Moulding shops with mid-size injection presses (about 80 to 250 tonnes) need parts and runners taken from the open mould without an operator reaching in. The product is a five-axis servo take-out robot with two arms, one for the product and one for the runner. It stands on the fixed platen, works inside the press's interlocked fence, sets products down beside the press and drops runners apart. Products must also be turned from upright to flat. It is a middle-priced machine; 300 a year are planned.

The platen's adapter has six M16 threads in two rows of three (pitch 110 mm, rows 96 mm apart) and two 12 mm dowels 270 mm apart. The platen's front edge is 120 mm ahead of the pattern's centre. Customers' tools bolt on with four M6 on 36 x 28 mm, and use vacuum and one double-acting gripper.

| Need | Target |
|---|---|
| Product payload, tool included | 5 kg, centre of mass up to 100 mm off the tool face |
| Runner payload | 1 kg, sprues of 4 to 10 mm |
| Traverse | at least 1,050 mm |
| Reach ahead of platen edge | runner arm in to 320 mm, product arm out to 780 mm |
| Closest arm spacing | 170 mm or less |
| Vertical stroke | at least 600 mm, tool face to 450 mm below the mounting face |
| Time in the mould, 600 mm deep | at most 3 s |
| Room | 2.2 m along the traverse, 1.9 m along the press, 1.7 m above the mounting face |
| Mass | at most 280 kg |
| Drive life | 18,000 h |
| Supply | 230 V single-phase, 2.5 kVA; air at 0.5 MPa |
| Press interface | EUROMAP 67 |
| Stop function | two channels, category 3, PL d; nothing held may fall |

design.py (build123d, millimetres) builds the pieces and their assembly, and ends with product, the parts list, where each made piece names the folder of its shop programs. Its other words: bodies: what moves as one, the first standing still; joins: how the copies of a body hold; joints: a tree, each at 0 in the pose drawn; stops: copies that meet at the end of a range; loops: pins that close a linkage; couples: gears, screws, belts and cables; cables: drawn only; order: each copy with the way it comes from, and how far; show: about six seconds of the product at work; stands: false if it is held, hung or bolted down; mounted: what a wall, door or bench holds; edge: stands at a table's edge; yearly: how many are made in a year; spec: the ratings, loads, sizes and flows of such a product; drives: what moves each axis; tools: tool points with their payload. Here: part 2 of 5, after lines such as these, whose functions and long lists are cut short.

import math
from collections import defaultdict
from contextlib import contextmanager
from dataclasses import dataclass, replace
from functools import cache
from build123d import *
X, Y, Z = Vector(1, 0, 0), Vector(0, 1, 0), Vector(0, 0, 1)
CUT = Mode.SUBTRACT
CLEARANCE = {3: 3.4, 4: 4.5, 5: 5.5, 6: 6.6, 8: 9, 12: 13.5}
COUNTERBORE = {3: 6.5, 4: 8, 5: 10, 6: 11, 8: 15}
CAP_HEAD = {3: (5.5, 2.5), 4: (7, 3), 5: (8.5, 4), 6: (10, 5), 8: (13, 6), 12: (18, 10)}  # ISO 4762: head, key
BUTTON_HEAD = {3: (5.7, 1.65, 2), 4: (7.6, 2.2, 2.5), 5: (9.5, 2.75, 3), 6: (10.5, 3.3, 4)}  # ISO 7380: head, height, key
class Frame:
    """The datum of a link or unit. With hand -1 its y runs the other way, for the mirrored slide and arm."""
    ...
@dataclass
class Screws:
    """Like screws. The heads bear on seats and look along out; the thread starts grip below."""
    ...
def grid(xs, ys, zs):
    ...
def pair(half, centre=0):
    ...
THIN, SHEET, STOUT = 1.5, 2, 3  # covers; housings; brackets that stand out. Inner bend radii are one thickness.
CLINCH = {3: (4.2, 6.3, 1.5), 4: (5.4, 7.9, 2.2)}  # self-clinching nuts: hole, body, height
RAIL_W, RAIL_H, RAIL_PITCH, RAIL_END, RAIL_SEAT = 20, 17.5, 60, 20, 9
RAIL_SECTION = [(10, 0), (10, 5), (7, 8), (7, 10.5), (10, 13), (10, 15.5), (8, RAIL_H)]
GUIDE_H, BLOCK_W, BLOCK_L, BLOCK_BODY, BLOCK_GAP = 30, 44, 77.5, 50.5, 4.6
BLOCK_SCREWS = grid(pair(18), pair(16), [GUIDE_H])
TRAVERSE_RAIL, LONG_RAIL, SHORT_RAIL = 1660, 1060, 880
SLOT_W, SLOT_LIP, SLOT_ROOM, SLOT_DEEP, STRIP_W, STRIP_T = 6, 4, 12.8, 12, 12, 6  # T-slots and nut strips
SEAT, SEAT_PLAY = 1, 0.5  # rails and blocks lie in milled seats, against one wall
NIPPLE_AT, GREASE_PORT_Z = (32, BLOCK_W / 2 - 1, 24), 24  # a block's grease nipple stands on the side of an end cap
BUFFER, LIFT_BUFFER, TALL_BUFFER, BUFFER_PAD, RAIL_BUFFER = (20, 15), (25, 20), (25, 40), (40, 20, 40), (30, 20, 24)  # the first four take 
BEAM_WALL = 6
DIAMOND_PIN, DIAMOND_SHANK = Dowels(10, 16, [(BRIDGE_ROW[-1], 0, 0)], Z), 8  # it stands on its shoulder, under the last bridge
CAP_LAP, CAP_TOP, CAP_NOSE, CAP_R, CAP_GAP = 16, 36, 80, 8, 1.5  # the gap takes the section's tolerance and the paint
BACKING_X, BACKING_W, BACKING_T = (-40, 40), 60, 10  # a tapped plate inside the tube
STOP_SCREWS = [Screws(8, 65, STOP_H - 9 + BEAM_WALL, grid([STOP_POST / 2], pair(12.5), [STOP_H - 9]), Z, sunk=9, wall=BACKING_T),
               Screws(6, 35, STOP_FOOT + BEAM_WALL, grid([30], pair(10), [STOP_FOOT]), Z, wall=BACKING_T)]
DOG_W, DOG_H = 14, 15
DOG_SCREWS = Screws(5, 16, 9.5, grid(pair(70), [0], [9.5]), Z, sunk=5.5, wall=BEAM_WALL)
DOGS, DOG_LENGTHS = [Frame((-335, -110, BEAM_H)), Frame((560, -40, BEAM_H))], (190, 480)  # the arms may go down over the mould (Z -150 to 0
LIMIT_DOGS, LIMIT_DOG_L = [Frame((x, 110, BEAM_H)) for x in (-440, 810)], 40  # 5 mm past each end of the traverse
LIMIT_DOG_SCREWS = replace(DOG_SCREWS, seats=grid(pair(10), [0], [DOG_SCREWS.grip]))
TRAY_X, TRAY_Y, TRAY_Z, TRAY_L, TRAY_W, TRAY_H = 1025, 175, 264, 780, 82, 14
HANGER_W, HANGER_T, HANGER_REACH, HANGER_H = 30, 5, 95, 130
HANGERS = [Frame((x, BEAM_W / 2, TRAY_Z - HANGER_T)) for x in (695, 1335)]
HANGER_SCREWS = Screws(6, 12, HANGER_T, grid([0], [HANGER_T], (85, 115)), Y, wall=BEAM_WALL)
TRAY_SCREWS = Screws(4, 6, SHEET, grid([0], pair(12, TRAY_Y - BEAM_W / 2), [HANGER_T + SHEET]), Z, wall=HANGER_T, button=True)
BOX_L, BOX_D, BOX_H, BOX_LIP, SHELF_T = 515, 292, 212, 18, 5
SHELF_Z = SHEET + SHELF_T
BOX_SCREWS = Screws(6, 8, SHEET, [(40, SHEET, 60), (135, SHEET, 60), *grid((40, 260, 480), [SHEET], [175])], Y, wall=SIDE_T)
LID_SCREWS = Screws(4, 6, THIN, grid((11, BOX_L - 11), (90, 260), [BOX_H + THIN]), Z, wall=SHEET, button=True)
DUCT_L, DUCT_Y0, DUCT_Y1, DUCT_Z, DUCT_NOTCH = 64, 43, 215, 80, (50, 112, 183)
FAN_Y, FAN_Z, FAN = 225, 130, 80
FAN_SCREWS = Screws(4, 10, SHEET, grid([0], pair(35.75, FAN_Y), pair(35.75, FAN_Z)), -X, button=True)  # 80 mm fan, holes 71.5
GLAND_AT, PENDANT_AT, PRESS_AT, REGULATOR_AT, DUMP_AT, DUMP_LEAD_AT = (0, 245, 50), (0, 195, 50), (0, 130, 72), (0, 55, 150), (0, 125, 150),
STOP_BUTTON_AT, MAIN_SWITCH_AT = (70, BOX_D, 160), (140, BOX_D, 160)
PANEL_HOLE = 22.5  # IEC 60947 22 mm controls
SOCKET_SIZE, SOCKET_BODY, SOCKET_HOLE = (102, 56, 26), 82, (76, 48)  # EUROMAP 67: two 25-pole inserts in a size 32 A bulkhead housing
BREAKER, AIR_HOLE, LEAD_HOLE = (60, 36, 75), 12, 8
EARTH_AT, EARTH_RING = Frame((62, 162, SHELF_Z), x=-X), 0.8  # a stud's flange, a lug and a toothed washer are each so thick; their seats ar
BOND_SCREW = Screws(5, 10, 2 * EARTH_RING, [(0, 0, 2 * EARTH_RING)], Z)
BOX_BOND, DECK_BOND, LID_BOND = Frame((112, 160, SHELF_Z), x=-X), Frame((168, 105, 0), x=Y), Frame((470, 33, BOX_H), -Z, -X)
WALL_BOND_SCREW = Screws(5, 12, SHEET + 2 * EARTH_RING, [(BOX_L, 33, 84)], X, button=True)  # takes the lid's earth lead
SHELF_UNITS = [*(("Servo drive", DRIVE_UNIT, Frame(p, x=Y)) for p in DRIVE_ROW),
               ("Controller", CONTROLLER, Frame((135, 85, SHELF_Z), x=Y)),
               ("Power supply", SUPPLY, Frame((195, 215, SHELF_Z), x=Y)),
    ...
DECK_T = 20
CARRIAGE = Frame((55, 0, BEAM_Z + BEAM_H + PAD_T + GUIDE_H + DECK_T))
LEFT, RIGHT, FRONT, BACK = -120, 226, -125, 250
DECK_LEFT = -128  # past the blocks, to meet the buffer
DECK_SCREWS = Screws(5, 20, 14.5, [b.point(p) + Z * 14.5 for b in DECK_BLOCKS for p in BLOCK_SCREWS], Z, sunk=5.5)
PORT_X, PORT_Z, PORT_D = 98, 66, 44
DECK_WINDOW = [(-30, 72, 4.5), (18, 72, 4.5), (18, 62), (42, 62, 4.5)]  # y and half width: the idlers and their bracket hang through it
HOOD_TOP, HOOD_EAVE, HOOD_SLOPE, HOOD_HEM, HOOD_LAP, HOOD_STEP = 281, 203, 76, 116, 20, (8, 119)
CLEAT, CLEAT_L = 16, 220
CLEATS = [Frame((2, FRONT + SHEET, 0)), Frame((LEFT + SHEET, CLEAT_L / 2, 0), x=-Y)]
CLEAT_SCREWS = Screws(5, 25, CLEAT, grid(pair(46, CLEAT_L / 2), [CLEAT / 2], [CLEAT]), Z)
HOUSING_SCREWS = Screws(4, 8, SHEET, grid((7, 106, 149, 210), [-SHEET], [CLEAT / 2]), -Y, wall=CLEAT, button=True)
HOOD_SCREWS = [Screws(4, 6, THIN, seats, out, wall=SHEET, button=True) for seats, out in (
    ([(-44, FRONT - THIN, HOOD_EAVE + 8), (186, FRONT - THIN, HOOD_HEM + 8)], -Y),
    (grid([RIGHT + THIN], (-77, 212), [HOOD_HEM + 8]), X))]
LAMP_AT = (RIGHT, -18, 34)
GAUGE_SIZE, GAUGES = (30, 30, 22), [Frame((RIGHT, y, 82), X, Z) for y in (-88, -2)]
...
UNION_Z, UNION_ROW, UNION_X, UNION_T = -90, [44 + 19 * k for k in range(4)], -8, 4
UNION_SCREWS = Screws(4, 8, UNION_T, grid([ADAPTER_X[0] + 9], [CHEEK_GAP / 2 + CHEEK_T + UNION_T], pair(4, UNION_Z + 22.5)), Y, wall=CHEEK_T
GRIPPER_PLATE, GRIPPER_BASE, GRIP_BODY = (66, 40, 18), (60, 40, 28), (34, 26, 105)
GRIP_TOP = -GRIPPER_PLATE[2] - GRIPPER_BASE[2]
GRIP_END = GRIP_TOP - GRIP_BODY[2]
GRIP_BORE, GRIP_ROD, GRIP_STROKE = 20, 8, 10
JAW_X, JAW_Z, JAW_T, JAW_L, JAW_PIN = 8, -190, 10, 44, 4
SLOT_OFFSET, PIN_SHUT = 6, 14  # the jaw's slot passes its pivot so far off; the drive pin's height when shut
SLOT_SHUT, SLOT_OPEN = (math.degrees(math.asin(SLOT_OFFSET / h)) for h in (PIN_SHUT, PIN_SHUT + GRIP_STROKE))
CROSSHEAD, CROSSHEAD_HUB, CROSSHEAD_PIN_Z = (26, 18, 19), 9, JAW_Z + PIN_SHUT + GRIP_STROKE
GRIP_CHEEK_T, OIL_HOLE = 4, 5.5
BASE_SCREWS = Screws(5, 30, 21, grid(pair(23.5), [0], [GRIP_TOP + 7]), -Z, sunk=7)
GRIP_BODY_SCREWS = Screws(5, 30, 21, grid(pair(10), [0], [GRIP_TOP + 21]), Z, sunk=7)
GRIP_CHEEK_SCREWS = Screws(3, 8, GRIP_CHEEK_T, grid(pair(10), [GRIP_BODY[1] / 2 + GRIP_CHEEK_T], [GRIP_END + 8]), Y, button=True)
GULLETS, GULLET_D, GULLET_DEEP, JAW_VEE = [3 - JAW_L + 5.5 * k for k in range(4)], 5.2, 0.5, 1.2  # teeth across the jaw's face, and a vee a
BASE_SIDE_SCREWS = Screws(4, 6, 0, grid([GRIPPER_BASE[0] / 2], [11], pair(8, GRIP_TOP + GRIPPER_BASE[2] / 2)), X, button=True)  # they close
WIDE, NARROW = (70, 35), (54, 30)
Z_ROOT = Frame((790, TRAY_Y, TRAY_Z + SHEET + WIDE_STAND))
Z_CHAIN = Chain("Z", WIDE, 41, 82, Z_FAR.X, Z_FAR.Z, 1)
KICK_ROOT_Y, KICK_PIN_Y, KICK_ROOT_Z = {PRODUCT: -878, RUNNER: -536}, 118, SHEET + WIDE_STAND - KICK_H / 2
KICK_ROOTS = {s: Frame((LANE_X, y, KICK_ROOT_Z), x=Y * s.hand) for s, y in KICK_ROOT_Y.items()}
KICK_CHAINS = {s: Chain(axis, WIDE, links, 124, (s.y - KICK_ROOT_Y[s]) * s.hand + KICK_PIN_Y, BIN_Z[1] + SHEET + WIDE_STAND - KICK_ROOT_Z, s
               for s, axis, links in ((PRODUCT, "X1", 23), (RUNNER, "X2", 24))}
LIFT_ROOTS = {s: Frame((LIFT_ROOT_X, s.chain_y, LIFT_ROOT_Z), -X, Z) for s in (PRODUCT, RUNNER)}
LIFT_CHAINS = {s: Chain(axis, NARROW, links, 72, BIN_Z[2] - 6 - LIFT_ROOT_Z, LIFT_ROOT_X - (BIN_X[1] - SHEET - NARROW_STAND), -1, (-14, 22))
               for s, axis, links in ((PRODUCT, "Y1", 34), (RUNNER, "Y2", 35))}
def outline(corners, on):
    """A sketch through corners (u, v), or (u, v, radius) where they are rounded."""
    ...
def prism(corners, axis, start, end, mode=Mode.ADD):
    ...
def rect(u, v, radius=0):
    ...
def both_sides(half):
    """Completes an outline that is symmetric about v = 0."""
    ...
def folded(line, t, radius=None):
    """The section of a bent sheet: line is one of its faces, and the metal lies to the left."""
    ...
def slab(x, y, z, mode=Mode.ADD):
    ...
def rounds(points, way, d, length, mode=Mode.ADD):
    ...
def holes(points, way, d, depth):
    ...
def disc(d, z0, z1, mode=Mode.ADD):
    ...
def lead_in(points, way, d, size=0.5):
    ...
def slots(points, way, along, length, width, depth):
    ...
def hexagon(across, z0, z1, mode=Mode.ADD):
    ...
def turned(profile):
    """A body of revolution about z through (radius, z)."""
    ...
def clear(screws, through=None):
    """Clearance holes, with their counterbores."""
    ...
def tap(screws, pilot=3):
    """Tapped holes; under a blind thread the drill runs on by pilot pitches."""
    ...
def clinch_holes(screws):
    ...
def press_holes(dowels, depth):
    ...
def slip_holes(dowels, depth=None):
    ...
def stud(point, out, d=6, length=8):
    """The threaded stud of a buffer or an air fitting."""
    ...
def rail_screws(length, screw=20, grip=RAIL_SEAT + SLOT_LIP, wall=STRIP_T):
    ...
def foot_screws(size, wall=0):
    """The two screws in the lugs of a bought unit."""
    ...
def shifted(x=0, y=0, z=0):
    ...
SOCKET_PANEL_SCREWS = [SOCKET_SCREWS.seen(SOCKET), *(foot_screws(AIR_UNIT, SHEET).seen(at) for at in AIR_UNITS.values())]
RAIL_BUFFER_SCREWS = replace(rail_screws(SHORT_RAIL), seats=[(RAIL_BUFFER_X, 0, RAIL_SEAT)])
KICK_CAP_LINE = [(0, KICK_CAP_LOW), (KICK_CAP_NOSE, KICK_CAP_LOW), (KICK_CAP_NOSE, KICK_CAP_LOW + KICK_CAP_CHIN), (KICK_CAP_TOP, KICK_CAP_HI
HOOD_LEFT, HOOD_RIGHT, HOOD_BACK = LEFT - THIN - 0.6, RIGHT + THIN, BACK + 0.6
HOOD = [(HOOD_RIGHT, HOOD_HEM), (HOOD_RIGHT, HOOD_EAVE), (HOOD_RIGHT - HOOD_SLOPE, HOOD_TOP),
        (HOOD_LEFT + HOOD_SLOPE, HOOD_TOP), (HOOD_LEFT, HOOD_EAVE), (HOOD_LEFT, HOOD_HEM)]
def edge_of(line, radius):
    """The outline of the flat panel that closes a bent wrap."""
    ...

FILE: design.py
def make_stop_backing():
    with BuildPart() as part:
        prism(rect(BACKING_X, pair(BACKING_W / 2), 3), Z, -BEAM_WALL - BACKING_T, -BEAM_WALL)
        for screws in STOP_SCREWS:
            tap(screws)
    return part.part


def traverse_dog(length, screws=DOG_SCREWS):
    with BuildPart() as part:
        slab(pair(length / 2), pair(DOG_W / 2), (0, DOG_H))
        clear(screws)
    return part.part


def make_mould_dog():
    return traverse_dog(DOG_LENGTHS[0])


def make_release_dog():
    return traverse_dog(DOG_LENGTHS[1])


def make_limit_dog():
    return traverse_dog(LIMIT_DOG_L, LIMIT_DOG_SCREWS)


def make_tray_hanger():
    with BuildPart() as part:
        prism(folded([(0, HANGER_H), (0, 0), (HANGER_REACH, 0)], HANGER_T), X, *pair(HANGER_W / 2))
        clear(HANGER_SCREWS)
        tap(TRAY_SCREWS)
    return part.part


def channel(width, height):
    return folded([(-width / 2, height), (-width / 2, 0), (width / 2, 0), (width / 2, height)], SHEET)


def make_traverse_tray():
    here = Vector(-TRAY_X, -TRAY_Y, -TRAY_Z)
    with BuildPart() as part:
        prism(channel(TRAY_W, TRAY_H), X, *pair(TRAY_L / 2))
        clear(Z_CHAIN.root_screws.seen(Z_ROOT.at(here)))
        for hanger in HANGERS:
            clear(TRAY_SCREWS.seen(hanger.at(here)))
    return part.part


# ---------------------------------------------------------------- control box

def make_control_box():
    with BuildPart() as part:
        prism(folded([(0, BOX_H), (0, 0), (BOX_D, 0), (BOX_D, BOX_H)], SHEET), X, 0, BOX_L)
        clear(BOX_SCREWS)
        holes([STOP_BUTTON_AT, MAIN_SWITCH_AT], -Y, PANEL_HOLE, SHEET)
        slots(grid(range(250, 480, 16), [BOX_D], [140]), -Y, Z, 80, 5, SHEET)  # air outlet
    return part.part


def box_end():
    """An end wall, with a lip for the lid; its corners clear the box's bends."""
    prism(folded([(BOX_LIP, BOX_H), (0, BOX_H), (0, BOX_H / 2)], SHEET), Y, SHEET, BOX_D - SHEET)
    prism([(SHEET, BOX_H / 2), (SHEET, SHEET, SHEET), (BOX_D - SHEET, SHEET, SHEET), (BOX_D - SHEET, BOX_H / 2)], X, 0, SHEET)


def make_socket_panel():
    with BuildPart() as part:
        box_end()
        clinch_holes(replace(LID_SCREWS, seats=LID_SCREWS.seats[:2]))
        clear(FAN_SCREWS)
        slots(grid([0], range(FAN_Y - 27, FAN_Y + 28, 9), [FAN_Z]), X, Z, 62, 5, SHEET)
        holes([GLAND_AT, PENDANT_AT], X, PANEL_HOLE, SHEET)
        holes([DUMP_AT], X, AIR_HOLE, SHEET)
        holes([DUMP_LEAD_AT], X, LEAD_HOLE, SHEET)
        prism(rect(pair(SOCKET_HOLE[1] / 2, PRESS_AT[1]), pair(SOCKET_HOLE[0] / 2, PRESS_AT[2]), 3), X, 0, SHEET, CUT)
        for screws in SOCKET_PANEL_SCREWS:
            clinch_holes(screws)
    return part.part


def make_duct_panel():
    with BuildPart() as part:
        box_end()
        clinch_holes(replace(LID_SCREWS, seats=[(x, BOX_D - y, z) for x, y, z in LID_SCREWS.seats[:2]]))
        clear(WALL_BOND_SCREW.seen(Frame((BOX_L, BOX_D, 0), x=-X)))
        prism(rect((BOX_D - DUCT_Y1 + 6, BOX_D - DUCT_Y0 - 4), (DUCT_Z + 30, BOX_H - 10), 5), X, 0, SHEET, CUT)
    return part.part


def make_cable_duct():
    bend = 2 * SHEET
    with BuildPart() as part:
        prism(folded([(0, DUCT_Y0), (DUCT_L, DUCT_Y0), (DUCT_L, DUCT_Y1), (0, DUCT_Y1)], SHEET), Z, DUCT_Z + bend + 1, BOX_H)
        prism(folded([(0, DUCT_Z), (DUCT_L, DUCT_Z), (DUCT_L, BOX_H)], SHEET), Y, DUCT_Y0 + bend + 1, DUCT_Y1 - bend - 1)
        for y in (DUCT_Y0, DUCT_Y1 - SHEET):
            slab((0, DUCT_L - bend - 1), (y, y + SHEET), (DUCT_Z, BOX_H))
        slab((DUCT_L - SHEET, DUCT_L), DUCT_NOTCH[:2], (DUCT_NOTCH[2], BOX_H), CUT)
    return part.part


def make_gear_shelf():
    with BuildPart() as part:
        prism(rect((45, BOX_L - 20), (8, BOX_D - 8), 5), Z, SHEET, SHELF_Z)
        for _, size, at in SHELF_UNITS:
            tap(foot_screws(size, SHELF_T).seen(at))
    return part.part


def make_box_lid():
    with BuildPart() as part:
        prism(folded([(BOX_D + 2 * THIN, BOX_H - 14), (BOX_D + 2 * THIN, BOX_H + THIN), (6, BOX_H + THIN)], THIN), X, 0, BOX_L)
        slab((BOX_L, BOX_L + DUCT_L), (DUCT_Y0, DUCT_Y1), (BOX_H, BOX_H + THIN))
        clear(LID_SCREWS)
    return part.part


# ---------------------------------------------------------------- drives

def gearbox_room(servo, frame, depth):
    """The opening that a gearbox's output end passes into."""
    with BuildSketch(Plane(frame.place)) as sketch:
        if servo.square:
            RectangleRounded(servo.body + 2, servo.body + 2, 4.5)
        else:
            Circle(servo.body / 2 + 1)
    extrude(sketch.sketch, depth, dir=-frame.z, mode=CUT)


def drive_seats(drive):
    """The gearbox's recess, pilot bore and screws, and the reamed seats of both idler shafts."""
    servo = drive.servo
    if drive.recess:
        gearbox_room(servo, Frame(), drive.recess)
    disc(servo.pilot, 0, drive.nose + 0.5, CUT)
    lead_in([(0, 0, 0)], Z, servo.pilot)
    disc(servo.hub + 4, 0, drive.face, CUT)
    clear(drive.gear_screws)
    holes(drive.idlers, -Z, BEARING_BORE, IDLER_PILOT)
    lead_in(drive.idlers, -Z, BEARING_BORE)
    tap(drive.idler_screws)


def make_traverse_bracket():
    foot, wing = -PORT_Z, BRACKET_FOOT - PORT_Z
    with BuildPart() as part:
        prism(both_sides([(-BRACKET_TONGUE, BRACKET_HALF, 8), (foot, BRACKET_HALF, 6.5), (foot, BRACKET_WING), (wing, BRACKET_WING),
                          (wing, BRACKET_HALF, 8), (BRACKET_HALF, BRACKET_HALF, 16)]), Z, -TRAVERSE.recess, TRAVERSE.face)
        drive_seats(TRAVERSE)
        clear(BRACKET_SCREWS)
        slip_holes(BRACKET_DOWELS)
    return part.part


def make_kick_bracket():
    back, front, half = KICK_BRACKET
    with BuildPart() as part:
        prism(both_sides([(back, half, 5), (front, half)]), Z, 0, KICK_DRIVE.face)
        drive_seats(KICK_DRIVE)
        tap(KICK_BRACKET_SCREWS)
        slip_holes(KICK_BRACKET_DOWELS)
        for hand in (1, -1):
            tap(BIN_SCREWS.seen(Frame(hand=hand)))
    return part.part


def lift_block(slide):
    upright = Frame(hand=slide.hand)
    (edge, end, radius, floor), face = LIFT_BLOCK_STEP, slide.lift.face
    recess = [(edge, end, radius), (edge, -edge, 0), (2 * edge, -edge, 0), (2 * edge, end, 0)]  # the arm and its upper belt clamp pass here
    with BuildPart() as part:
        prism([(u, v * slide.hand, r) for u, v, r in LIFT_BLOCK], Z, -LIFT_RECESS, face)
        prism([(u, v * slide.hand, r) for u, v, r in recess], Z, floor, face, CUT)
        drive_seats(slide.lift)
        clear(LIFT_BLOCK_SCREWS.seen(upright))
        slip_holes(LIFT_BLOCK_DOWELS)
        for at, out in ((LIFT_BUFFER_AT, Y), (LIFT_STOP_BUFFER, -Y)):
            buffer = Vector(at) - LIFT_AT.origin
            tap(stud((buffer.Y, buffer.Z, buffer.X), out).seen(upright))
        if slide is RUNNER:
            pillar = Vector(PILLAR.seats[0]) - LIFT_AT.origin
            tap(stud((pillar.Y, pillar.Z, pillar.X), Z, PILLAR.d))
    return part.part


def make_product_lift_block():
    return lift_block(PRODUCT)


def make_runner_lift_block():
    return lift_block(RUNNER)


def make_idler(d=IDLER_D):
    with BuildPart() as part:
        disc(d, 0, IDLER_W)
        chamfer(part.edges().filter_by(GeomType.CIRCLE), 0.5)
        disc(BEARING_D - 4, 0, IDLER_W, CUT)
        for z, way in ((0, Z), (IDLER_W, -Z)):
            holes([(0, 0, z)], way, IDLER_SEAT, BEARING_W)
            lead_in([(0, 0, z)], way, IDLER_SEAT)
    return part.part


def make_kick_idler():
    return make_idler(KICK_IDLER_D)


def make_idler_shaft():
    r, head, top = BEARING_BORE / 2 - 0.01, IDLER_GAP + IDLER_W, 2 * IDLER_GAP + IDLER_W
    with BuildPart() as part:
        turned([(0, 0.5 - IDLER_PILOT), (r - 0.5, 0.5 - IDLER_PILOT), (r, 1 - IDLER_PILOT), (r, head), (IDLER_COLLAR / 2, head),
                (IDLER_COLLAR / 2, top - 0.5), (IDLER_COLLAR / 2 - 0.5, top), (0, top)])
        disc(CLEARANCE[6], -IDLER_PILOT, top, CUT)
    return part.part


def ring(outside, bore, height):
    with BuildPart() as part:
        disc(outside, 0, height)
        chamfer(part.edges().sort_by(Axis.Z)[-1], 0.3)
        disc(bore, 0, height, CUT)
    return part.part


def make_idler_spacer():
    with BuildPart() as part:
        disc(IDLER_FOOT, 0, IDLER_GAP - 0.6)  # spreads the belt's pull on the bracket
        disc(IDLER_COLLAR, 0, IDLER_GAP)
        disc(BEARING_BORE + 0.1, 0, IDLER_GAP, CUT)
    return part.part


def make_idler_sleeve():
    return ring(IDLER_COLLAR, BEARING_BORE + 0.1, IDLER_W - 2 * BEARING_W)


def make_pulley_cap():
    return ring(PULLEY_CAP_D, CLEARANCE[5], PULLEY_CAP_T)


def grooves(belt, start, count):
    """The spans along x of the grooves that take a belt's teeth."""
    return [pair(belt.tooth[1] / 2 + 0.1, start + (k + 0.5) * belt.pitch) for k in range(count)]


def belt_clamp(belt, width, belt_z, screws, slotted):
    land = belt_z - belt.back
    with BuildPart() as part:
        slab((-GRIP_L, TAIL), pair(width / 2), (0, belt_z))
        slab((-GRIP_L, 0), pair(belt.width / 2 + BELT_PLAY), (land, belt_z), CUT)  # the cap bears on both sides of the belt
        *spans, (last, _) = grooves(belt, -GRIP_L, GRIP_L // belt.pitch)
        for span in (*spans, (last, 0.5)):
            slab(span, pair(width / 2), (land - belt.tooth[0] - 0.1, belt_z), CUT)
        if slotted:
            (first, half, top), (end, _, _) = screws.seats[0], screws.seats[-1]
            slots(grid([(first + end) / 2], pair(half), [top]), -Z, X, end - first + CLEARANCE[screws.d] + 2 * TAKE_UP, CLEARANCE[screws.d] + (screws.d > 4), screws.grip)
        tap(TENSION_THREAD, pilot=2)
    return part.part


def make_traverse_clamp(slotted=True):
    return belt_clamp(TRAVERSE_BELT, TRAVERSE_CLAMP_W, TRAVERSE_BELT_Z, TRAVERSE_CLAMP_SCREWS, slotted)


def make_lift_clamp(slotted=True):
    return belt_clamp(LIFT_BELT, LIFT_CLAMP_W, LIFT_BELT_Z, LIFT_CLAMP_SCREWS, slotted)


def clamp_cap(width, belt_z, screws):
    with BuildPart() as part:
        prism(rect((-GRIP_L, TAIL), pair(width / 2), 2), Z, 0, CLAMP_CAP_T)
        clear(screws.seen(shifted(z=-belt_z)))
    return part.part


def make_traverse_clamp_cap():
    return clamp_cap(TRAVERSE_CLAMP_W, TRAVERSE_BELT_Z, TRAVERSE_CLAMP_SCREWS)


def make_lift_clamp_cap():
    return clamp_cap(LIFT_CLAMP_W, LIFT_BELT_Z, LIFT_CLAMP_SCREWS)


def make_kick_anchor(fixed=False):
    half, foot = ANCHOR_W / 2, ANCHOR_SCREWS.grip
    with BuildPart() as part:
        prism([(-half, 0), (half, 0), (half, ANCHOR_H), (half - ANCHOR_WEB, ANCHOR_H), (half - ANCHOR_WEB, foot), (-half, foot)], X, *pair(ANCHOR_L / 2))
        tap(TOOTH_PLATE_SCREWS)
        press_holes(TOOTH_PLATE_DOWELS, 10)
        if fixed:
            clear(ANCHOR_SCREWS)
            slip_holes(ANCHOR_DOWELS, foot)
        else:
            slots(ANCHOR_SCREWS.seats, -Z, X, CLEARANCE[6] + 2 * TAKE_UP, CLEARANCE[6], foot)
            tap(TENSION_THREAD.seen(shifted(ANCHOR_L / 2 - TAIL)), pilot=2)
    return part.part


def make_fixed_anchor():
    return make_kick_anchor(fixed=True)


def make_tooth_plate():
    land, mid = ANCHOR_W / 2 + KICK_BELT.back, KICK_BELT_AT[2] - KICK_H / 2
    with BuildPart() as part:
        slab(pair(ANCHOR_GRIP / 2 + 0.5), (ANCHOR_W / 2, land + TOOTH_PLATE_T), (1, ANCHOR_H))
        slab(pair(ANCHOR_GRIP), (0, land), pair(KICK_BELT.width / 2 + BELT_PLAY, mid), CUT)
        for left, right in grooves(KICK_BELT, -ANCHOR_GRIP / 2, ANCHOR_GRIP // KICK_BELT.pitch):  # they run out above the screws
            slots([((left + right) / 2, 0, mid + 3)], Y, Z, KICK_BELT.width + 10, right - left, land + KICK_BELT.tooth[0] + 0.1)
        clear(TOOTH_PLATE_SCREWS)
        slip_holes(TOOTH_PLATE_DOWELS)
    return part.part


def make_tension_block():
    length, width, height = TENSION_BLOCK
    with BuildPart() as part:
        slab((TAIL + DRAW_GAP, TAIL + DRAW_GAP + length), pair(width / 2), (0, height))
        clear(TENSION_SCREW, length)
        clear(TENSION_BLOCK_SCREWS)
    return part.part


# ---------------------------------------------------------------- carriage and kick beam

def make_deck():
    with BuildPart() as part:
        prism(rect((DECK_LEFT, RIGHT), pair(-FRONT), 4), Z, -DECK_T, 0)
        prism([(PORT_X + half, y, *r) for y, half, *r in both_sides(DECK_WINDOW)], Z, -DECK_T, 0, CUT)
        clear(DECK_SCREWS)
        clear(KICK_BOLTS)
        press_holes(KICK_DOWELS, DECK_T)
        press_holes(BRACKET_DOWELS.seen(TRAVERSE_AT), DECK_T)
        tap(BRACKET_SCREWS.seen(TRAVERSE_AT))
        tap(BOARD_SPACERS.seen(DECK_BOARD))
        tap(BOND_SCREW.seen(DECK_BOND))
        for cleat in CLEATS:
            tap(CLEAT_SCREWS.seen(cleat))
        for sensor in (*DECK_SENSORS, DECK_LIMIT):
            tap(SENSOR_SCREWS.seen(sensor))
        for at in GREASE_POINTS:
            tap(stud(at.origin, at.z, 6, 4))
        for _, size, at in DECK_UNITS:
            tap(foot_screws(size).seen(at))
    return part.part


def make_cleat():
    with BuildPart() as part:
        slab((0, CLEAT_L), (0, CLEAT), (0, CLEAT))
        clear(CLEAT_SCREWS)
        tap(HOUSING_SCREWS)
    return part.part


def make_housing_front():
    top, brow, face = HOOD_HEM + HOOD_LAP, HOOD_EAVE + HOOD_LAP, (FRONT, FRONT + SHEET)
    with BuildPart() as part:
        prism(folded([(LEFT, FRONT), (RIGHT, FRONT), (RIGHT, BACK - SHEET)], SHEET), Z, 0, top)
        prism([(LEFT, top), (HOOD_STEP[1] + 8, top), (HOOD_STEP[0] + 8, brow), (LEFT + 30, brow), (LEFT, brow - 30)], Y, *face)
        prism([(-KICK_W - 2, 0), (2, 0), (2, KICK_H + 8, 5), (-KICK_W - 2, KICK_H + 8, 5)], Y, *face, CUT)
        slab((0, 28), face, pair(10.5, KICK_H / 2 + KICK_RAIL_Z), CUT)
        holes([(PORT_X, FRONT, PORT_Z)], Y, PORT_D, SHEET)
        holes([LAMP_AT], -X, PANEL_HOLE, SHEET)
        holes([at.origin for at in GROMMETS], -X, LEAD_HOLE, SHEET)
        holes([at.origin for at in GAUGES], -X, AIR_HOLE, SHEET)
        clear(HOUSING_SCREWS.seen(CLEATS[0]))
        clear(WING_SCREWS.seen(WING))
        for screws in (*HOOD_SCREWS, *(foot_screws(GAUGE_SIZE, SHEET).seen(g) for g in GAUGES)):
            clinch_holes(screws)
    return part.part


def make_housing_back():
    with BuildPart() as part:
        prism(folded([(RIGHT, BACK), (LEFT, BACK), (LEFT, FRONT + SHEET)], SHEET), Z, 0, HOOD_HEM + HOOD_LAP)
        clear(HOUSING_SCREWS.seen(CLEATS[1]))
    return part.part


def make_hood():
    with BuildPart() as part:
        prism(folded(HOOD, THIN), Y, FRONT, HOOD_BACK)
        clear(HOOD_SCREWS[1])
    return part.part


def make_hood_front():
    with BuildPart() as part:
        prism([*edge_of(HOOD, 2 * THIN), (LEFT + 20, HOOD_HEM), (LEFT + 45, HOOD_EAVE, 12), (HOOD_STEP[0], HOOD_EAVE, 20), (HOOD_STEP[1], HOOD_HEM, 8)], Y, FRONT - THIN, FRONT)
        clear(HOOD_SCREWS[0])
    return part.part


def make_hood_back():
    with BuildPart() as part:
        prism(edge_of(HOOD, 2 * THIN), Y, HOOD_BACK, HOOD_BACK + THIN)
        slots(grid(range(-27, 134, 16), [HOOD_BACK], [210]), Y, Z, 70, 5, THIN)  # the motor's air outlet
    return part.part


def make_chain_wing():
    low, high, tip = WING_Z
    with BuildPart() as part:
        prism(folded([(WING_REACH, 0), (0, 0), (0, -WING_BACK)], STOUT), Z, low, high)
        prism([(10, high), (WING_REACH, tip), (WING_REACH, high)], Y, -STOUT, 0, CUT)
        (x0, y, z), (x1, _, _) = ANGLE_SCREWS.seats
        slots([((x0 + x1) / 2, y, z)], Y, X, x1 - x0 + 20, CLEARANCE[5], STOUT)
        clear(WING_SCREWS)
    return part.part


def make_chain_angle():
    with BuildPart() as part:
        prism(folded([(ANGLE_W, ANGLE_Z), (0, ANGLE_Z), (0, ANGLE_Z - 26)], SHEET), X, *ANGLE_X)
        slab((0, 38), (12, ANGLE_W), (0, ANGLE_Z), CUT)  # the cables drop through here
        clear(ANGLE_SCREWS)
        clear(Z_CHAIN.far_screws.seen(Z_ROOT.at(-CARRIAGE.point(WING.origin))))
    return part.part


def t_slot(face, inward, centre):
    """The outline of a T-slot in an extrusion's face."""
    steps = [(-2 * SEAT, SLOT_W / 2), (SLOT_LIP, SLOT_W / 2), (SLOT_LIP, SLOT_ROOM / 2), (SLOT_DEEP, SLOT_ROOM / 2)]
    return [(face + inward * u, centre + v) for u, v in both_sides(steps)]


def kick_extrusion():
    inner, lump = KICK_H / 2 - KICK_CHORD, -SLOT_DEEP - KICK_WALL
    with BuildPart() as part:
        prism(rect((-KICK_W, 0), pair(KICK_H / 2), 2), Y, KICK_TIP, KICK_TAIL)
        prism(both_sides([(KICK_WALL - KICK_W, inner, 2), (lump, inner, 2), (lump, 29, 2), (-KICK_WALL, 29, 2)]), Y, KICK_TIP, KICK_TAIL, CUT)
        for z in pair(KICK_RAIL_Z):
            prism(t_slot(-SEAT, -1, z), Y, KICK_TIP, KICK_TAIL, CUT)
    return part.part

def make_kick_beam():
    with BuildPart() as part:
        add(kick_extrusion())
        for span in KICK_SEATS:
            slab((-SEAT, 0), (KICK_TIP, KICK_TAIL), span, CUT)
        holes([(0, KICK_PORT_Y, 0)], -X, KICK_PORT_D, KICK_WALL)
        slots([(-KICK_W, KICK_EXIT[0], 5)], X, Y, *KICK_EXIT[1:], KICK_WALL)  # cables to the kick chains
        tap(KICK_BOLTS.seen(shifted(z=-KICK_H / 2)))
        slip_holes(KICK_DOWELS.seen(shifted(z=-KICK_H / 2)), KICK_CHORD)
        press_holes(ANCHOR_DOWELS.seen(ANCHORS[0]), KICK_CHORD)
        for screws in KICK_CAP_SCREWS:
            tap(screws.seen(KICK_CAP))
        tap(replace(TENSION_BLOCK_SCREWS, wall=KICK_CHORD).seen(KICK_TENSIONER))
        for screws, frames in ((ANCHOR_SCREWS, ANCHORS), (STRAP_SCREWS, STRAPS), (KICK_DOG_SCREWS, KICK_DOGS), (KICK_STOP_SCREWS, KICK_STOPS)):
            for frame in frames:
                tap(screws.seen(frame))
    return part.part


def nut_strip(length, *patterns):
    with BuildPart() as part:
        slab(pair(length / 2), pair(STRIP_W / 2), (-SLOT_LIP - STRIP_T, -SLOT_LIP))
        for screws in patterns:
            tap(screws)
    return part.part


def make_long_nut_strip():
    return nut_strip(LONG_RAIL, rail_screws(LONG_RAIL))


def make_short_nut_strip():
    return nut_strip(SHORT_RAIL + 2 * RAIL_BUFFER[0], rail_screws(SHORT_RAIL), RAIL_BUFFER_SCREWS)


def make_kick_cap():
    with BuildPart() as part:
        prism(folded(KICK_CAP_LINE, THIN), Y, -KICK_W / 2 - CAP_GAP, KICK_W / 2)
        clear(KICK_CAP_SCREWS[1])
    return part.part


def make_kick_cap_back():
    with BuildPart() as part:
        prism(edge_of(KICK_CAP_LINE, 2 * THIN), Y, 0, THIN)
    return part.part


def make_kick_cap_side():
    with BuildPart() as part:
        add(make_kick_cap_back())
        clear(KICK_CAP_SCREWS[0].seen(shifted(y=-KICK_W / 2)))
    return part.part


def make_kick_stop():
    length, width, height = KICK_STOP
    with BuildPart() as part:
        slab((0, length), pair(width / 2), (0, height))
        clear(KICK_STOP_SCREWS)
        tap(stud(KICK_STOP_BUFFER, -X))
    return part.part


def make_kick_dog():
    with BuildPart() as part:
        prism(rect(pair(KICK_DOG[0] / 2), pair(KICK_DOG[1] / 2), 2), Z, 0, KICK_DOG[2])
        clear(KICK_DOG_SCREWS)
    return part.part


def make_tray_strap():
    with BuildPart() as part:
        prism(rect((0, STRAP_L), pair(STRAP_W / 2), 3), Z, -STRAP_T, 0)
        clear(STRAP_SCREWS)
        tap(KICK_TRAY_SCREWS)
    return part.part


def make_kick_tray():
    here = shifted(-LANE_X, -KICK_TRAY_Y, KICK_H / 2)
    with BuildPart() as part:
        prism(channel(TRAY_W, KICK_TRAY_H), Y, *pair(KICK_TRAY_L / 2))
        for slide, chain in KICK_CHAINS.items():
            clear(chain.root_screws.seen(KICK_ROOTS[slide]).seen(here))
        for strap in STRAPS:
            clear(KICK_TRAY_SCREWS.seen(strap).seen(here))
    return part.part


def make_junction_board():
    with BuildPart() as part:
        slab(pair(BOARD_L / 2), pair(BOARD_W / 2), (0, BOARD_T))
        holes(BOARD_HOLES, Z, 3.2, BOARD_T)
    return part.part


# ---------------------------------------------------------------- slides and arms; the product side is the mirror image

def handed(part, slide):
    return part if slide.hand > 0 else mirror(part, Plane.XZ)


def cover_line(slide, inner):
    return [(COVER_MOUTH, COVER_FOOT), (COVER_NARROW, COVER_FOOT), (COVER_NARROW, COVER_WAIST), (slide.reach, COVER_KNEE), (slide.reach, COVER_TOP), (inner, COVER_TOP)]


def slide_blank(slide):
    foot, top, narrow, wide = COVER_FOOT + THIN, COVER_TOP - THIN - 0.5, COVER_NARROW - THIN, slide.reach - THIN
    with BuildPart() as part:
        prism([(PLATE_NECK, foot, 3), (narrow, foot, 4), (narrow, COVER_WAIST + 3), (wide, COVER_KNEE + 3, 4), (wide, top, 4), (PLATE_NECK + 50, top, 4),
               (PLATE_IN, 152, 4), (PLATE_IN, 103, 2), (PLATE_NOTCH, 103, 6), (PLATE_NOTCH, 74, 3), (PLATE_IN, 68, 2), (PLATE_IN, 19, 2), (PLATE_NECK, 19, 6),
               (PLATE_NECK, -19, 6), (PLATE_IN, -19, 2), (PLATE_IN, -68, 2), (PLATE_NOTCH, -70), (PLATE_NOTCH, -92, 2), (PLATE_NECK, -104, 6)], X, GUIDE_H, PLATE_X)
        gearbox_room(slide.lift.servo, LIFT_AT, PLATE_X)
    return part.part


def slide_plate(slide):
    across = pair(2 * COVER_TOP)
    with BuildPart() as part:
        add(slide_blank(slide))
        slab((GUIDE_H, GUIDE_H + SEAT), across, KICK_BLOCK_SEAT, CUT)
        slab((PLATE_X - SEAT, PLATE_X), ARM_BLOCK_SEAT, across, CUT)
        clear(PLATE_SCREWS)
        clear(ARM_BLOCK_SCREWS)
        clear(KICK_BRACKET_SCREWS.seen(slide.kick_at))
        press_holes(KICK_BRACKET_DOWELS.seen(slide.kick_at), PLATE_T)
        press_holes(LIFT_BLOCK_DOWELS.seen(LIFT_AT), PLATE_T)
        for screws in (LIFT_BLOCK_SCREWS.seen(LIFT_AT), STAY_SCREWS, stud(SLIDE_BUFFER_AT, -Y),
                       replace(KICK_STOP_SCREWS, wall=PLATE_T).seen(STRIKER), *slide.cover_screws, *(SENSOR_SCREWS.seen(s) for s in slide.sensors)):
            tap(screws)
    return handed(part.part, slide)


def cover(slide):
    with BuildPart() as part:
        prism(folded(cover_line(slide, 46), THIN), X, GUIDE_H, ARM_FACE)
        for screws in slide.cover_screws:
            clear(screws)
    return handed(part.part, slide)


def cover_panel(slide):
    _, foot, waist, knee, top, _ = cover_line(slide, 0)
    inner = ARM_D / 2 + 1.5
    with BuildPart() as part:
        prism([(inner, COVER_FOOT, 3), (*foot, 2 * THIN), (*waist, THIN), (*knee, 2 * THIN), (*top, 2 * THIN), (inner, COVER_TOP, 3)], X, ARM_FACE, ARM_FACE + THIN)
        clear(PANEL_SCREWS)
        if slide is RUNNER:
            clear(PILLAR_SCREW)
    return handed(part.part, slide)


def chain_box(slide):
    (left, right), (foot, floor, top), back = BIN_X, BIN_Z, slide.bin_y
    front, relief = back + BIN_D, 2 * SHEET + 1
    kick, lift = KICK_CHAINS[slide], LIFT_CHAINS[slide]
    with BuildPart() as part:
        prism(folded([(back + SHEET, foot), (back + SHEET, floor), (front, floor), (front, top)], SHEET), X, left + relief, right - relief)
        prism(folded([(left, top), (left, floor), (right, floor), (right, top)], SHEET), Y, back + relief, front - relief)
        slab(BIN_X, (front - SHEET, front), (floor + relief, top))
        for x in (left, right - SHEET):
            slab((x, x + SHEET), (back, front - SHEET - 0.4), (floor + relief, top))
        slab(pair(WIDE[0] / 2 + 1.5, BIN_LANE), (KICK_PIN_Y - 6, front), (floor, floor + WIDE[1] + 8), CUT)
        slab((left, BIN_LANE), (front - relief, front), (floor, floor + WIDE[1] + 8), CUT)
        prism(rect((back - 8, KICK_PIN_Y - 20), (floor + 20, floor + 38), 6), X, left, left + SHEET, CUT)  # the lift motor's cables
        clear(slide.bin_screws)
        clear(slide.lid_screws)
        clear(kick.root_screws.seen(Frame((BIN_LANE, KICK_PIN_Y, floor + SHEET + kick.stand), x=Y)))
        clear(lift.far_screws.seen(LIFT_ROOTS[slide]))
        clinch_holes(BOARD_SPACERS.seen(slide.board_at))
    return handed(part.part, slide)


def chain_box_lid(slide):
    (_, floor, top), back = BIN_Z, slide.bin_y
    lip = back + BIN_D - SHEET
    with BuildPart() as part:
        prism(folded([(lip, top - 22), (lip, top), (back, top), (back, floor + 3)], SHEET), X, *pair(BIN_LID_L / 2, BIN_LID_X))
        prism(rect((-72, 0), (floor - 10, top - 12), 6), Y, back, back + SHEET, CUT)  # to the kick motor and the sensors
        clinch_holes(slide.lid_screws)
    return handed(part.part, slide)


def arm_extrusion():
    with BuildPart() as part:
        prism(rect((ARM_X, ARM_FACE), pair(ARM_D / 2), ARM_R), Z, ARM_FOOT, ARM_TOP)
        prism(rect((ARM_X + ARM_SPINE, ARM_FACE - ARM_SKIN), pair(ARM_D / 2 - ARM_WALL), 1), Z, ARM_FOOT, ARM_TOP, CUT)
        prism(t_slot(ARM_X + SEAT, 1, 0), Z, ARM_FOOT, ARM_TOP, CUT)
    return part.part


def arm(slide):
    with BuildPart() as part:
        add(arm_extrusion())
        slab((ARM_X, ARM_X + SEAT), ARM_SEAT, (ARM_FOOT, ARM_TOP), CUT)
        slots(grid([ARM_SLOT[2]], [ARM_D / 2], ARM_SLOTS), -Y, Z, *ARM_SLOT[:2], ARM_WALL)
        for z in ARM_WINDOWS:
            prism(rect(pair(ARM_WINDOW[0] / 2), pair(ARM_WINDOW[1] / 2, z), 4.5), X, ARM_FACE - ARM_SKIN, ARM_FACE, CUT)
        for clamp in LIFT_CLAMPS:
            tap(LIFT_CLAMP_SCREWS.seen(clamp))
        for screws in (replace(TENSION_BLOCK_SCREWS, wall=0).seen(LIFT_CLAMPS[1]), GUARD_SCREWS, FLAG_SCREWS, STANDOFF_SCREWS):
            tap(screws)
        for screws in (ARM_STOP_SCREWS.seen(ARM_STOP_AT), LIFT_STOP_SCREWS.seen(shifted(z=LIFT_STOP_Z))):
            tap(screws, pilot=2)
        clear(slide.spigot_screws, ARM_WALL)
    return handed(part.part, slide)


def chain_bracket(slide):
    foot, corner, step, top = BRACKET_Z
    relief = 2 * STOUT + 1
    edge, face, slope = slide.chain_y + NARROW[0] / 2 + relief, BRACKET_X + STOUT, -(Y + Z).normalized()
    with BuildPart() as part:
        prism([(-STANDOFF_HALF, foot, 2), (edge - 10 - corner + foot, foot), (edge - relief, corner + 3), (edge - relief, top), (edge - 75, top, 2),
               (edge - 75, step, 2), (-STANDOFF_HALF, step, 2)], X, BRACKET_X, face)
        prism(folded([(face, edge - 20), (face, edge), (face - 35, edge)], STOUT), Z, corner, top)
        extrude(outline(folded([(face - 35, 0), (face, 0), (face, 12)], STOUT), Plane(Vector(0, edge, corner) + slope * 9, X, slope)), 45, dir=slope)
        slots(grid([face], [edge - 45], (580, 594)), -X, Y, 20, 4, STOUT)  # for cable ties
        clear(CHAIN_BRACKET_SCREWS)
        clear(LIFT_CHAINS[slide].root_screws.seen(LIFT_ROOTS[slide]))
    return handed(part.part, slide)


def make_product_slide_plate():
    return slide_plate(PRODUCT)


def make_runner_slide_plate():
    return slide_plate(RUNNER)


def make_product_cover():
    return cover(PRODUCT)


def make_runner_cover():
    return cover(RUNNER)


def make_product_cover_panel():
    return cover_panel(PRODUCT)


def make_runner_cover_panel():
    return cover_panel(RUNNER)


def make_product_chain_box():
    return chain_box(PRODUCT)


def make_runner_chain_box():
    return chain_box(RUNNER)


def make_product_chain_lid():
    return chain_box_lid(PRODUCT)


def make_runner_chain_lid():
    return chain_box_lid(RUNNER)


def make_product_arm():
    return arm(PRODUCT)


def make_runner_arm():
    return arm(RUNNER)


def make_product_chain_bracket():
    return chain_bracket(PRODUCT)


def make_runner_chain_bracket():
    return chain_bracket(RUNNER)


STANDOFF_Z = (BRACKET_Z[0] + BRACKET_Z[2]) / 2


def make_chain_standoff():
    here, half = shifted(-ARM_FACE, 0, -STANDOFF_Z), STANDOFF_HALF
    span = BRACKET_X - ARM_FACE
    with BuildPart() as part:
        prism(folded([(0, half), (0, -half), (span, -half), (span, half)], STOUT), Z, *pair(BRACKET_Z[2] - STANDOFF_Z))
        slots(grid([span / 2], [-half], pair(7)), Y, X, 20, 4, STOUT)  # for cable ties
        prism(rect((-6.5, 2 * half), pair(25), 4), X, 0, STOUT, CUT)  # tubes into the arm
        clear(STANDOFF_SCREWS.seen(here))
        holes(STANDOFF_SCREWS.seen(here).seats, X, COUNTERBORE[4] + 1, span)  # the driver's way
        clear(CHAIN_BRACKET_SCREWS.seen(here))
    return part.part


def arm_angle(reach):
    return folded([(FLAG_EDGE, -ARM_D / 2), (FLAG_LIP, -ARM_D / 2), (FLAG_LIP, reach)], SHEET)


def make_lead_guard():
    with BuildPart() as part:
        prism(arm_angle(GUARD_REACH), Z, *pair(GUARD_L / 2))
        clear(GUARD_SCREWS.seen(shifted(z=-GUARD_Z)))
    return part.part


def make_arm_flag():
    with BuildPart() as part:
        prism(arm_angle(FLAG_SPAN[0]), Z, *pair(FLAG_FOOT / 2))
        prism(rect(FLAG_SPAN, pair(FLAG_L / 2), 2), X, FLAG_LIP, FLAG_LIP + SHEET)
        clear(FLAG_SCREWS.seen(shifted(z=-FLAG_Z)))
    return part.part


VANE_SCREWS = BIN_SCREWS.seen(RUNNER.kick_at)


def make_gap_vane():
    side, level = RUNNER.kick_y - KICK_BRACKET[2], VANE_SCREWS.seats[0].Z
    low, high = pair(SENSOR[1] / 2, GAP_SENSOR.origin.Z)
    with BuildPart() as part:
        prism(folded([(VANE_X, side - 15), (VANE_X, side), (-45, side)], SHEET), Z, *pair(9, level))
        prism([(side - 6, level), (side - 6, low, 2), (VANE_TIP, low, 2), (VANE_TIP, high, 2), (side - 15, high, 2), (side - 15, level)], X, VANE_X - SHEET, VANE_X)
        clear(VANE_SCREWS)
    return part.part


def make_cover_stay():
    (foot, web, tip), here = STAY_Z, shifted(y=-STAY_Y)
    with BuildPart() as part:
        prism(folded([(PLATE_X + STOUT, foot), (PLATE_X + STOUT, web), (ARM_FACE, web), (ARM_FACE, tip)], STOUT), Y, *pair(STAY_W / 2))
        clear(STAY_SCREWS.seen(here))
        tap(PANEL_SCREWS.seen(here))
    return part.part


def make_lift_stop():
    x, y, z = LIFT_STOP
    with BuildPart() as part:
        slab(x, y, z)
        slab((x[0], LIFT_STOP_REBATE[0]), (y[0], LIFT_STOP_REBATE[1]), z, CUT)
        clear(LIFT_STOP_SCREWS)
    return part.part


def make_arm_stop():
    depth, width, height = ARM_STOP
    with BuildPart() as part:
        prism([(0, 0), (depth, 0), (depth, height - 11), (depth - 16, height), (0, height)], Y, *pair(width / 2))
        clear(ARM_STOP_SCREWS)
    return part.part


# ---------------------------------------------------------------- wrist and sprue gripper

SPIGOT_ALONG = (ARM_SPINE - ARM_W / 2 + SPIGOT_PLAY, ARM_W / 2 - ARM_SKIN - SPIGOT_PLAY)
SPIGOT_ACROSS = pair(ARM_D / 2 - ARM_WALL - SPIGOT_PLAY)


def make_wrist_adapter():
    with BuildPart() as part:
        prism(rect(ADAPTER_X, pair(ARM_W / 2), 2), Z, -ADAPTER_H, 0)
        prism(rect(SPIGOT_ACROSS, SPIGOT_ALONG, 3), Z, 0, SPIGOT_H)
        chamfer(part.faces().sort_by(Axis.Z)[-1].edges(), 1)
        clear(SPINE_SCREWS)
        tap(PRODUCT.spigot_screws.seen(Frame((0, -ARM_MID, -ARM_FOOT), x=Y, hand=-1)))
    return part.part


def make_wrist_spine():
    with BuildPart() as part:
        slab((ADAPTER_X[0], ADAPTER_X[0] + SPINE_T), pair(CHEEK_GAP / 2), (-ADAPTER_H - SPINE_L, -ADAPTER_H))
        slab((ADAPTER_X[0] - SPINE_T, ADAPTER_X[0]), pair(CHEEK_GAP / 2), SPINE_HEEL)
        for screws in (SPINE_SCREWS, *CHEEK_SCREWS, Screws(*STOP_SCREW, 0, [(ADAPTER_X[0], y, z) for _, y, z in FLIP_STOPS.values()], X, wall=SPINE_T)):
            tap(screws)
    return part.part


def make_wrist_cheek():
    back, foot, here = ADAPTER_X[0], PIVOT[1] - 15, shifted(y=-CHEEK_GAP / 2)
    with BuildPart() as part:
        prism([(back, -ADAPTER_H), (back, foot, 14), (2, foot, 14), (2, -160, 10), (PIVOT[0], -143, 6), (PIVOT[0], -52, 2.5), (20, -52, 5), (20, -ADAPTER_H)], Y, 0, CHEEK_T)
        holes([(x, 0, z) for x, z in (TRUNNION, PIVOT)], Y, PIN_D, CHEEK_T)
        clear(CHEEK_SCREWS[0].seen(here))
        tap(UNION_SCREWS.seen(here))
    return part.part


def make_tool_bracket():
    """Built about its pivot."""
    (back, front), sole, half = TOOL_X, TOOL_T - TOOL_DROP, CHEEK_GAP / 2 - 0.2
    with BuildPart() as part:
        slab(TOOL_X, pair(TOOL_W / 2), (-TOOL_DROP, sole))
        prism([(back, sole), (front, sole), (front, -30), (30, -10, 8), (36, 1, 3), (36, TOOL_TOP, 4), (back, TOOL_TOP, 10)], Y, -half, half)
        slab(TOOL_X, pair(EYE_W / 2 + 0.2), (sole - 1, 20), CUT)
        holes([(0, -half, 0)], Y, BUSH_D - 0.03, 2 * half)
        holes([(CRANK, -half, -CRANK)], Y, PIN_D - 0.02, 2 * half)
        tap(TOOL_HOLES)
    return part.part


PIN_SPAN, CLIP_GROOVE, CLIP_T = CHEEK_GAP + 2 * CHEEK_T, 6, 0.7  # DIN 6799 6


def make_wrist_pin():
    r, groove, end = PIN_D / 2 - 0.02, PIN_SPAN + 0.2, PIN_SPAN + 3
    with BuildPart() as part:
        turned([(0, -2), (6, -2), (6, 0), (r, 0), (r, groove), (CLIP_GROOVE / 2, groove), (CLIP_GROOVE / 2, groove + 0.8), (r, groove + 0.8),
                (r, end - 0.5), (r - 0.5, end), (0, end)])
    return part.part


def make_union_bracket():
    face = PIN_SPAN / 2
    with BuildPart() as part:
        prism(folded([(face, UNION_Z + 32), (face, UNION_Z), (UNION_ROW[-1] + 11, UNION_Z)], UNION_T), X, UNION_X - 19, UNION_X + 11)
        holes(grid([UNION_X], UNION_ROW, [UNION_Z]), Z, 10.3, UNION_T)
        clear(UNION_SCREWS)
    return part.part


def make_gripper_adapter():
    length, width, height = GRIPPER_PLATE
    with BuildPart() as part:
        prism(rect(pair(length / 2), pair(width / 2), 3), Z, -height, 0)
        prism(rect(SPIGOT_ALONG, SPIGOT_ACROSS, 3), Z, 0, SPIGOT_H)
        chamfer(part.faces().sort_by(Axis.Z)[-1].edges(), 1)
        tap(BASE_SCREWS)
        tap(RUNNER.spigot_screws.seen(shifted(-ARM_MID, 0, -ARM_FOOT)))
    return part.part


def make_gripper_base():
    length, width, height = GRIPPER_BASE
    with BuildPart() as part:
        prism(rect(pair(length / 2), pair(width / 2), 3), Z, GRIP_TOP, GRIP_TOP + height)
        clear(BASE_SCREWS)
        clear(GRIP_BODY_SCREWS)
        tap(BASE_SIDE_SCREWS)
    return part.part


def make_gripper_cheek():
    half, inner, foot = GRIP_BODY[0] / 2, GRIP_BODY[1] / 2, JAW_Z - 8
    with BuildPart() as part:
        prism([(-half, GRIP_END + 17), (-half, foot, 10), (half, foot, 10), (half, GRIP_END + 17)], Y, inner, inner + GRIP_CHEEK_T)
        prism([(-half, JAW_Z + 6), (-half, foot, 10), (half, foot, 10), (half, JAW_Z + 6)], Y, JAW_T / 2 + 0.15, inner)
        holes(grid(pair(JAW_X), [0], [JAW_Z]), Y, JAW_PIN - 0.02, inner + GRIP_CHEEK_T)
        clear(GRIP_CHEEK_SCREWS)
        holes([(0, inner, CROSSHEAD_PIN_Z - GRIP_STROKE / 2)], Y, OIL_HOLE, GRIP_CHEEK_T)
    return part.part


def make_crosshead():
    """Built about the line of its drive pins."""
    (length, width, height), fork = CROSSHEAD, pair(JAW_T / 2 + 0.2)
    with BuildPart() as part:
        slab(pair(length / 2), pair(width / 2), (-5, height - 5))
        prism(rect(fork, (-height, 7), 4.5), X, *pair(length / 2), CUT)
        for side in (1, -1):  # the jaws' tails pass beside the hub
            slab(sorted((side * CROSSHEAD_HUB / 2, side * length)), fork, (-5, height - 5), CUT)
        holes(grid(pair(JAW_X), [-width / 2], [0]), Y, JAW_PIN - 0.02, width)
        disc(6, 7, height - 5, CUT)  # M6 for the piston rod
    return part.part


def make_jaw(vee=True):
    """Built about its pivot, as it stands when shut."""
    face = 0.1 - JAW_X
    along = Vector(math.sin(math.radians(SLOT_SHUT)), 0, math.cos(math.radians(SLOT_SHUT)))
    run = math.sqrt((PIN_SHUT + GRIP_STROKE) ** 2 - SLOT_OFFSET ** 2) - math.sqrt(PIN_SHUT ** 2 - SLOT_OFFSET ** 2)
    with BuildPart() as part:
        prism([(face, -JAW_L), (1, -JAW_L, 1), (6, -8, 5), (6, 13, 10), (11, 25.5, 3), (3, 30, 3), (-4.5, 14.5, 3), (-6, 0, 5), (-6, -12, 10), (face, -21)], Y, *pair(JAW_T / 2))
        holes(grid([face + GULLET_DEEP - GULLET_D / 2], [-JAW_T / 2], GULLETS), Y, GULLET_D, JAW_T)
        if vee:
            prism([(face + JAW_VEE, 0), (face - 1, JAW_VEE + 1), (face - 1, -JAW_VEE - 1)], Z, -JAW_L, JAW_L, CUT)
        holes([(0, -JAW_T / 2, 0)], Y, JAW_PIN + 0.03, JAW_T)
        slots([Vector(0, -JAW_T / 2, PIN_SHUT) + along * (run / 2)], Y, along, run + JAW_PIN + 0.6, JAW_PIN + 0.1, JAW_T)
    return part.part


# ---------------------------------------------------------------- bought parts

def make_screw(d, length, button=False):
    with BuildPart() as part:
        if button:
            head, height, key = BUTTON_HEAD[d]
            turned([(0, -length), (d / 2, -length), (d / 2, 0), (head / 2, 0), (head / 2, 0.2 * height), (0.4 * head, 0.65 * height), (0.24 * head, height), (0, height)])
        else:
            (head, key), height = CAP_HEAD[d], d
            turned([(0, -length), (d / 2, -length), (d / 2, 0), (head / 2, 0), (head / 2, d), (0, d)])
        hexagon(key, 0.45 * height, height, CUT)
    return part.part


def make_nut(d, across, height):
    with BuildPart() as part:
        hexagon(across, 0, height)
        disc(d, 0, height, CUT)
    return part.part


def make_clinch_nut(d):
    hole, body, height = CLINCH[d]
    with BuildPart() as part:
        turned([(d / 2, 0.1 - SHEET), (hole / 2 + 0.02, 0.1 - SHEET), (hole / 2 + 0.02, 0), (body / 2, 0), (body / 2, height), (d / 2, height)])
    return part.part


def make_wrist_bush():
    with BuildPart() as part:
        disc(BUSH_D, -BUSH_L, 0)
        disc(PIN_D, -BUSH_L, 0, CUT)
    return part.part


def make_duct_grommet():
    left, right, floor = DUCT_NOTCH
    with BuildPart() as part:
        slab((DUCT_L - SHEET, DUCT_L), (left - 0.02, right + 0.02), (floor, BOX_H))
        for x in (DUCT_L - SHEET - 1, DUCT_L):
            slab((x, x + 1), (left - 1.5, right + 1.5), (floor - 3, BOX_H))
        slab(pair(5, DUCT_L), (left + 2.5, right - 2.5), (floor + 2.5, BOX_H), CUT)
    return part.part


def make_earth_stud():
    with BuildPart() as part:
        disc(12, 0, EARTH_RING)
        disc(5, 0, 12)
    return part.part


def make_lock_washer():
    with BuildPart() as part:
        disc(10, 0, EARTH_RING)
        disc(5.3, 0, EARTH_RING, CUT)
    return part.part


def make_earth_lug():
    with BuildPart() as part:
        add(make_lock_washer())
        slab((4, 10), pair(2), (0, EARTH_RING))
        rounds([(8, 0, 2.2)], X, 4, 7)
    return part.part


def make_dowel(d, length):
    with BuildPart() as part:
        disc(d, 0, length)
        chamfer(part.edges().filter_by(GeomType.CIRCLE), d / 10)
    return part.part


def make_diamond_pin():
    """Its head bears along y only, so that the pitch of the two holes may stray."""
    d, head = DIAMOND_PIN.d, BEAM_WALL - 0.2
    with BuildPart() as part:
        disc(d, 0, head)
        disc(DIAMOND_SHANK, head - DIAMOND_PIN.length, 0)
        ends = part.edges().filter_by(GeomType.CIRCLE).sort_by(Axis.Z)
        chamfer([ends[0], ends[-1]], 1)
        for side in (1, -1):
            prism([(side * x, y) for x, y in both_sides([(0.1 * d, 0.6 * d), (0.42 * d, 0.05 * d)])] + [(side * d, -d), (side * d, d)], Z, 0, head, CUT)
    return part.part


def make_set_screw(d, length):
    with BuildPart() as part:
        disc(d, -length, 0)
        hexagon(d / 2, -0.6 * d, 0, CUT)
    return part.part


def make_clip():
    with BuildPart() as part:
        disc(12, 0, CLIP_T)
        disc(CLIP_GROOVE, 0, CLIP_T, CUT)
        slab((0, 6), pair(2.6), (0, CLIP_T), CUT)
    return part.part


def make_bearing_ring(outside, bore):
    with BuildPart() as part:
        disc(outside, 0, BEARING_W)
        disc(bore, 0, BEARING_W, CUT)
    return part.part


def make_rail(length):
    with BuildPart() as part:
        prism([*RAIL_SECTION, *((-y, z) for y, z in reversed(RAIL_SECTION))], X, *pair(length / 2))
        holes(rail_screws(length).seats, -Z, 5.8, RAIL_SEAT)
        holes(rail_screws(length).seats, Z, 9.5, RAIL_H)
    return part.part


BLOCK_THREADS = Screws(5, 6, 0, BLOCK_SCREWS, Z, wall=7)
BLOCK_PORTS = [stud((s * BLOCK_L / 2, 0, GREASE_PORT_Z), X * s, 6, 4) for s in (1, -1)]  # sealed until they are used


def make_guide_block():
    way = [(y + 0.05, z + 0.05 * (z > 15)) for y, z in RAIL_SECTION]
    with BuildPart() as part:
        slab(pair(BLOCK_BODY / 2), pair(BLOCK_W / 2), (BLOCK_GAP, GUIDE_H))
        slab(pair(BLOCK_L / 2), pair(BLOCK_W / 2 - 1), (BLOCK_GAP, GUIDE_H - 1))  # end caps and wipers
        prism([*way, *((-y, z) for y, z in reversed(way))], X, *pair(BLOCK_L / 2), CUT)
        rounds([NIPPLE_AT], Y, 5, 7)
        for screws in (BLOCK_THREADS, *BLOCK_PORTS):
            tap(screws, pilot=0)
    return part.part


def make_buffer(d, height):
    with BuildPart() as part:
        turned([(0, -8), (3, -8), (3, 0), (d / 2, 0), (d / 2, height - 2), (d / 2 - 2, height), (0, height)])
    return part.part


def make_buffer_pad():
    length, width, height = BUFFER_PAD
    with BuildPart() as part:
        prism(rect(pair(length / 2), pair(width / 2), 2), Z, 0, height)
        chamfer(part.faces().sort_by(Axis.Z)[-1].edges(), 1)
        disc(6, -8, 0)
    return part.part


def make_grease_elbow(nipple=False):
    """An elbow for 4 mm tube; the one that is filled has a nipple on its head."""
    with BuildPart() as part:
        disc(6, -4, 0)
        hexagon(8, 0, 10)
        rounds([(0, 0, GREASE_OUTLET[2])], X, 6.5, GREASE_OUTLET[0])
        if nipple:
            turned([(0, 10), (2, 10), (2, 12), (3.2, 13.5), (2, 16), (0, 16)])
    return part.part

def make_rail_buffer():
    with BuildPart() as part:
        slab(pair(RAIL_BUFFER[0] / 2), pair(RAIL_BUFFER[1] / 2), (0, RAIL_BUFFER[2]))
        disc(CLEARANCE[5], 0, RAIL_SEAT, CUT)
        disc(COUNTERBORE[5], RAIL_SEAT, RAIL_BUFFER[2], CUT)
    return part.part


def motor_plugs(drive):
    """The centres of a motor's power plug and encoder plug."""
    tail, x = -drive.servo.gear_l - drive.motor_l, drive.servo.size / 2 + 7
    return [(x, 9, tail + 41), (x, -9, tail + 11)]


def make_motor(drive):
    servo = drive.servo
    half, face = servo.size / 2, -servo.gear_l
    tail, notch = face - drive.motor_l, servo.motor_circle / math.sqrt(8) - servo.screw
    with BuildPart() as part:
        prism(rect(pair(half), pair(half), 3), Z, face - MOTOR_FLANGE, face)
        for size, z in ((half, (tail + 20, face)), (half - 1, (tail + 18, face)), (half, (tail, tail + 18))):  # stator, seam, encoder cap
            prism(both_sides([(size, notch - 3), (notch, notch), (notch - 3, size), (3 - notch, size), (-notch, notch), (-size, notch - 3)]), Z, *z)
        disc(servo.motor_pilot - 0.03, face, face + 3)
        for x, y, z in motor_plugs(drive):
            slab((half, x + 7), pair(7, y), pair(7, z))
        disc(half + 1, tail + 24, face - 12, CUT)
        disc(servo.motor_shaft + 0.1, tail + 6, face + 3, CUT)
        clear(drive.motor_screws)
    return part.part


def make_rotor(drive):
    face = -drive.servo.gear_l
    tail = face - drive.motor_l
    with BuildPart() as part:
        disc(drive.servo.motor_shaft, tail + 7, face + drive.servo.stub)
        disc(drive.servo.size / 2, tail + 24.1, face - 12.1)
    return part.part
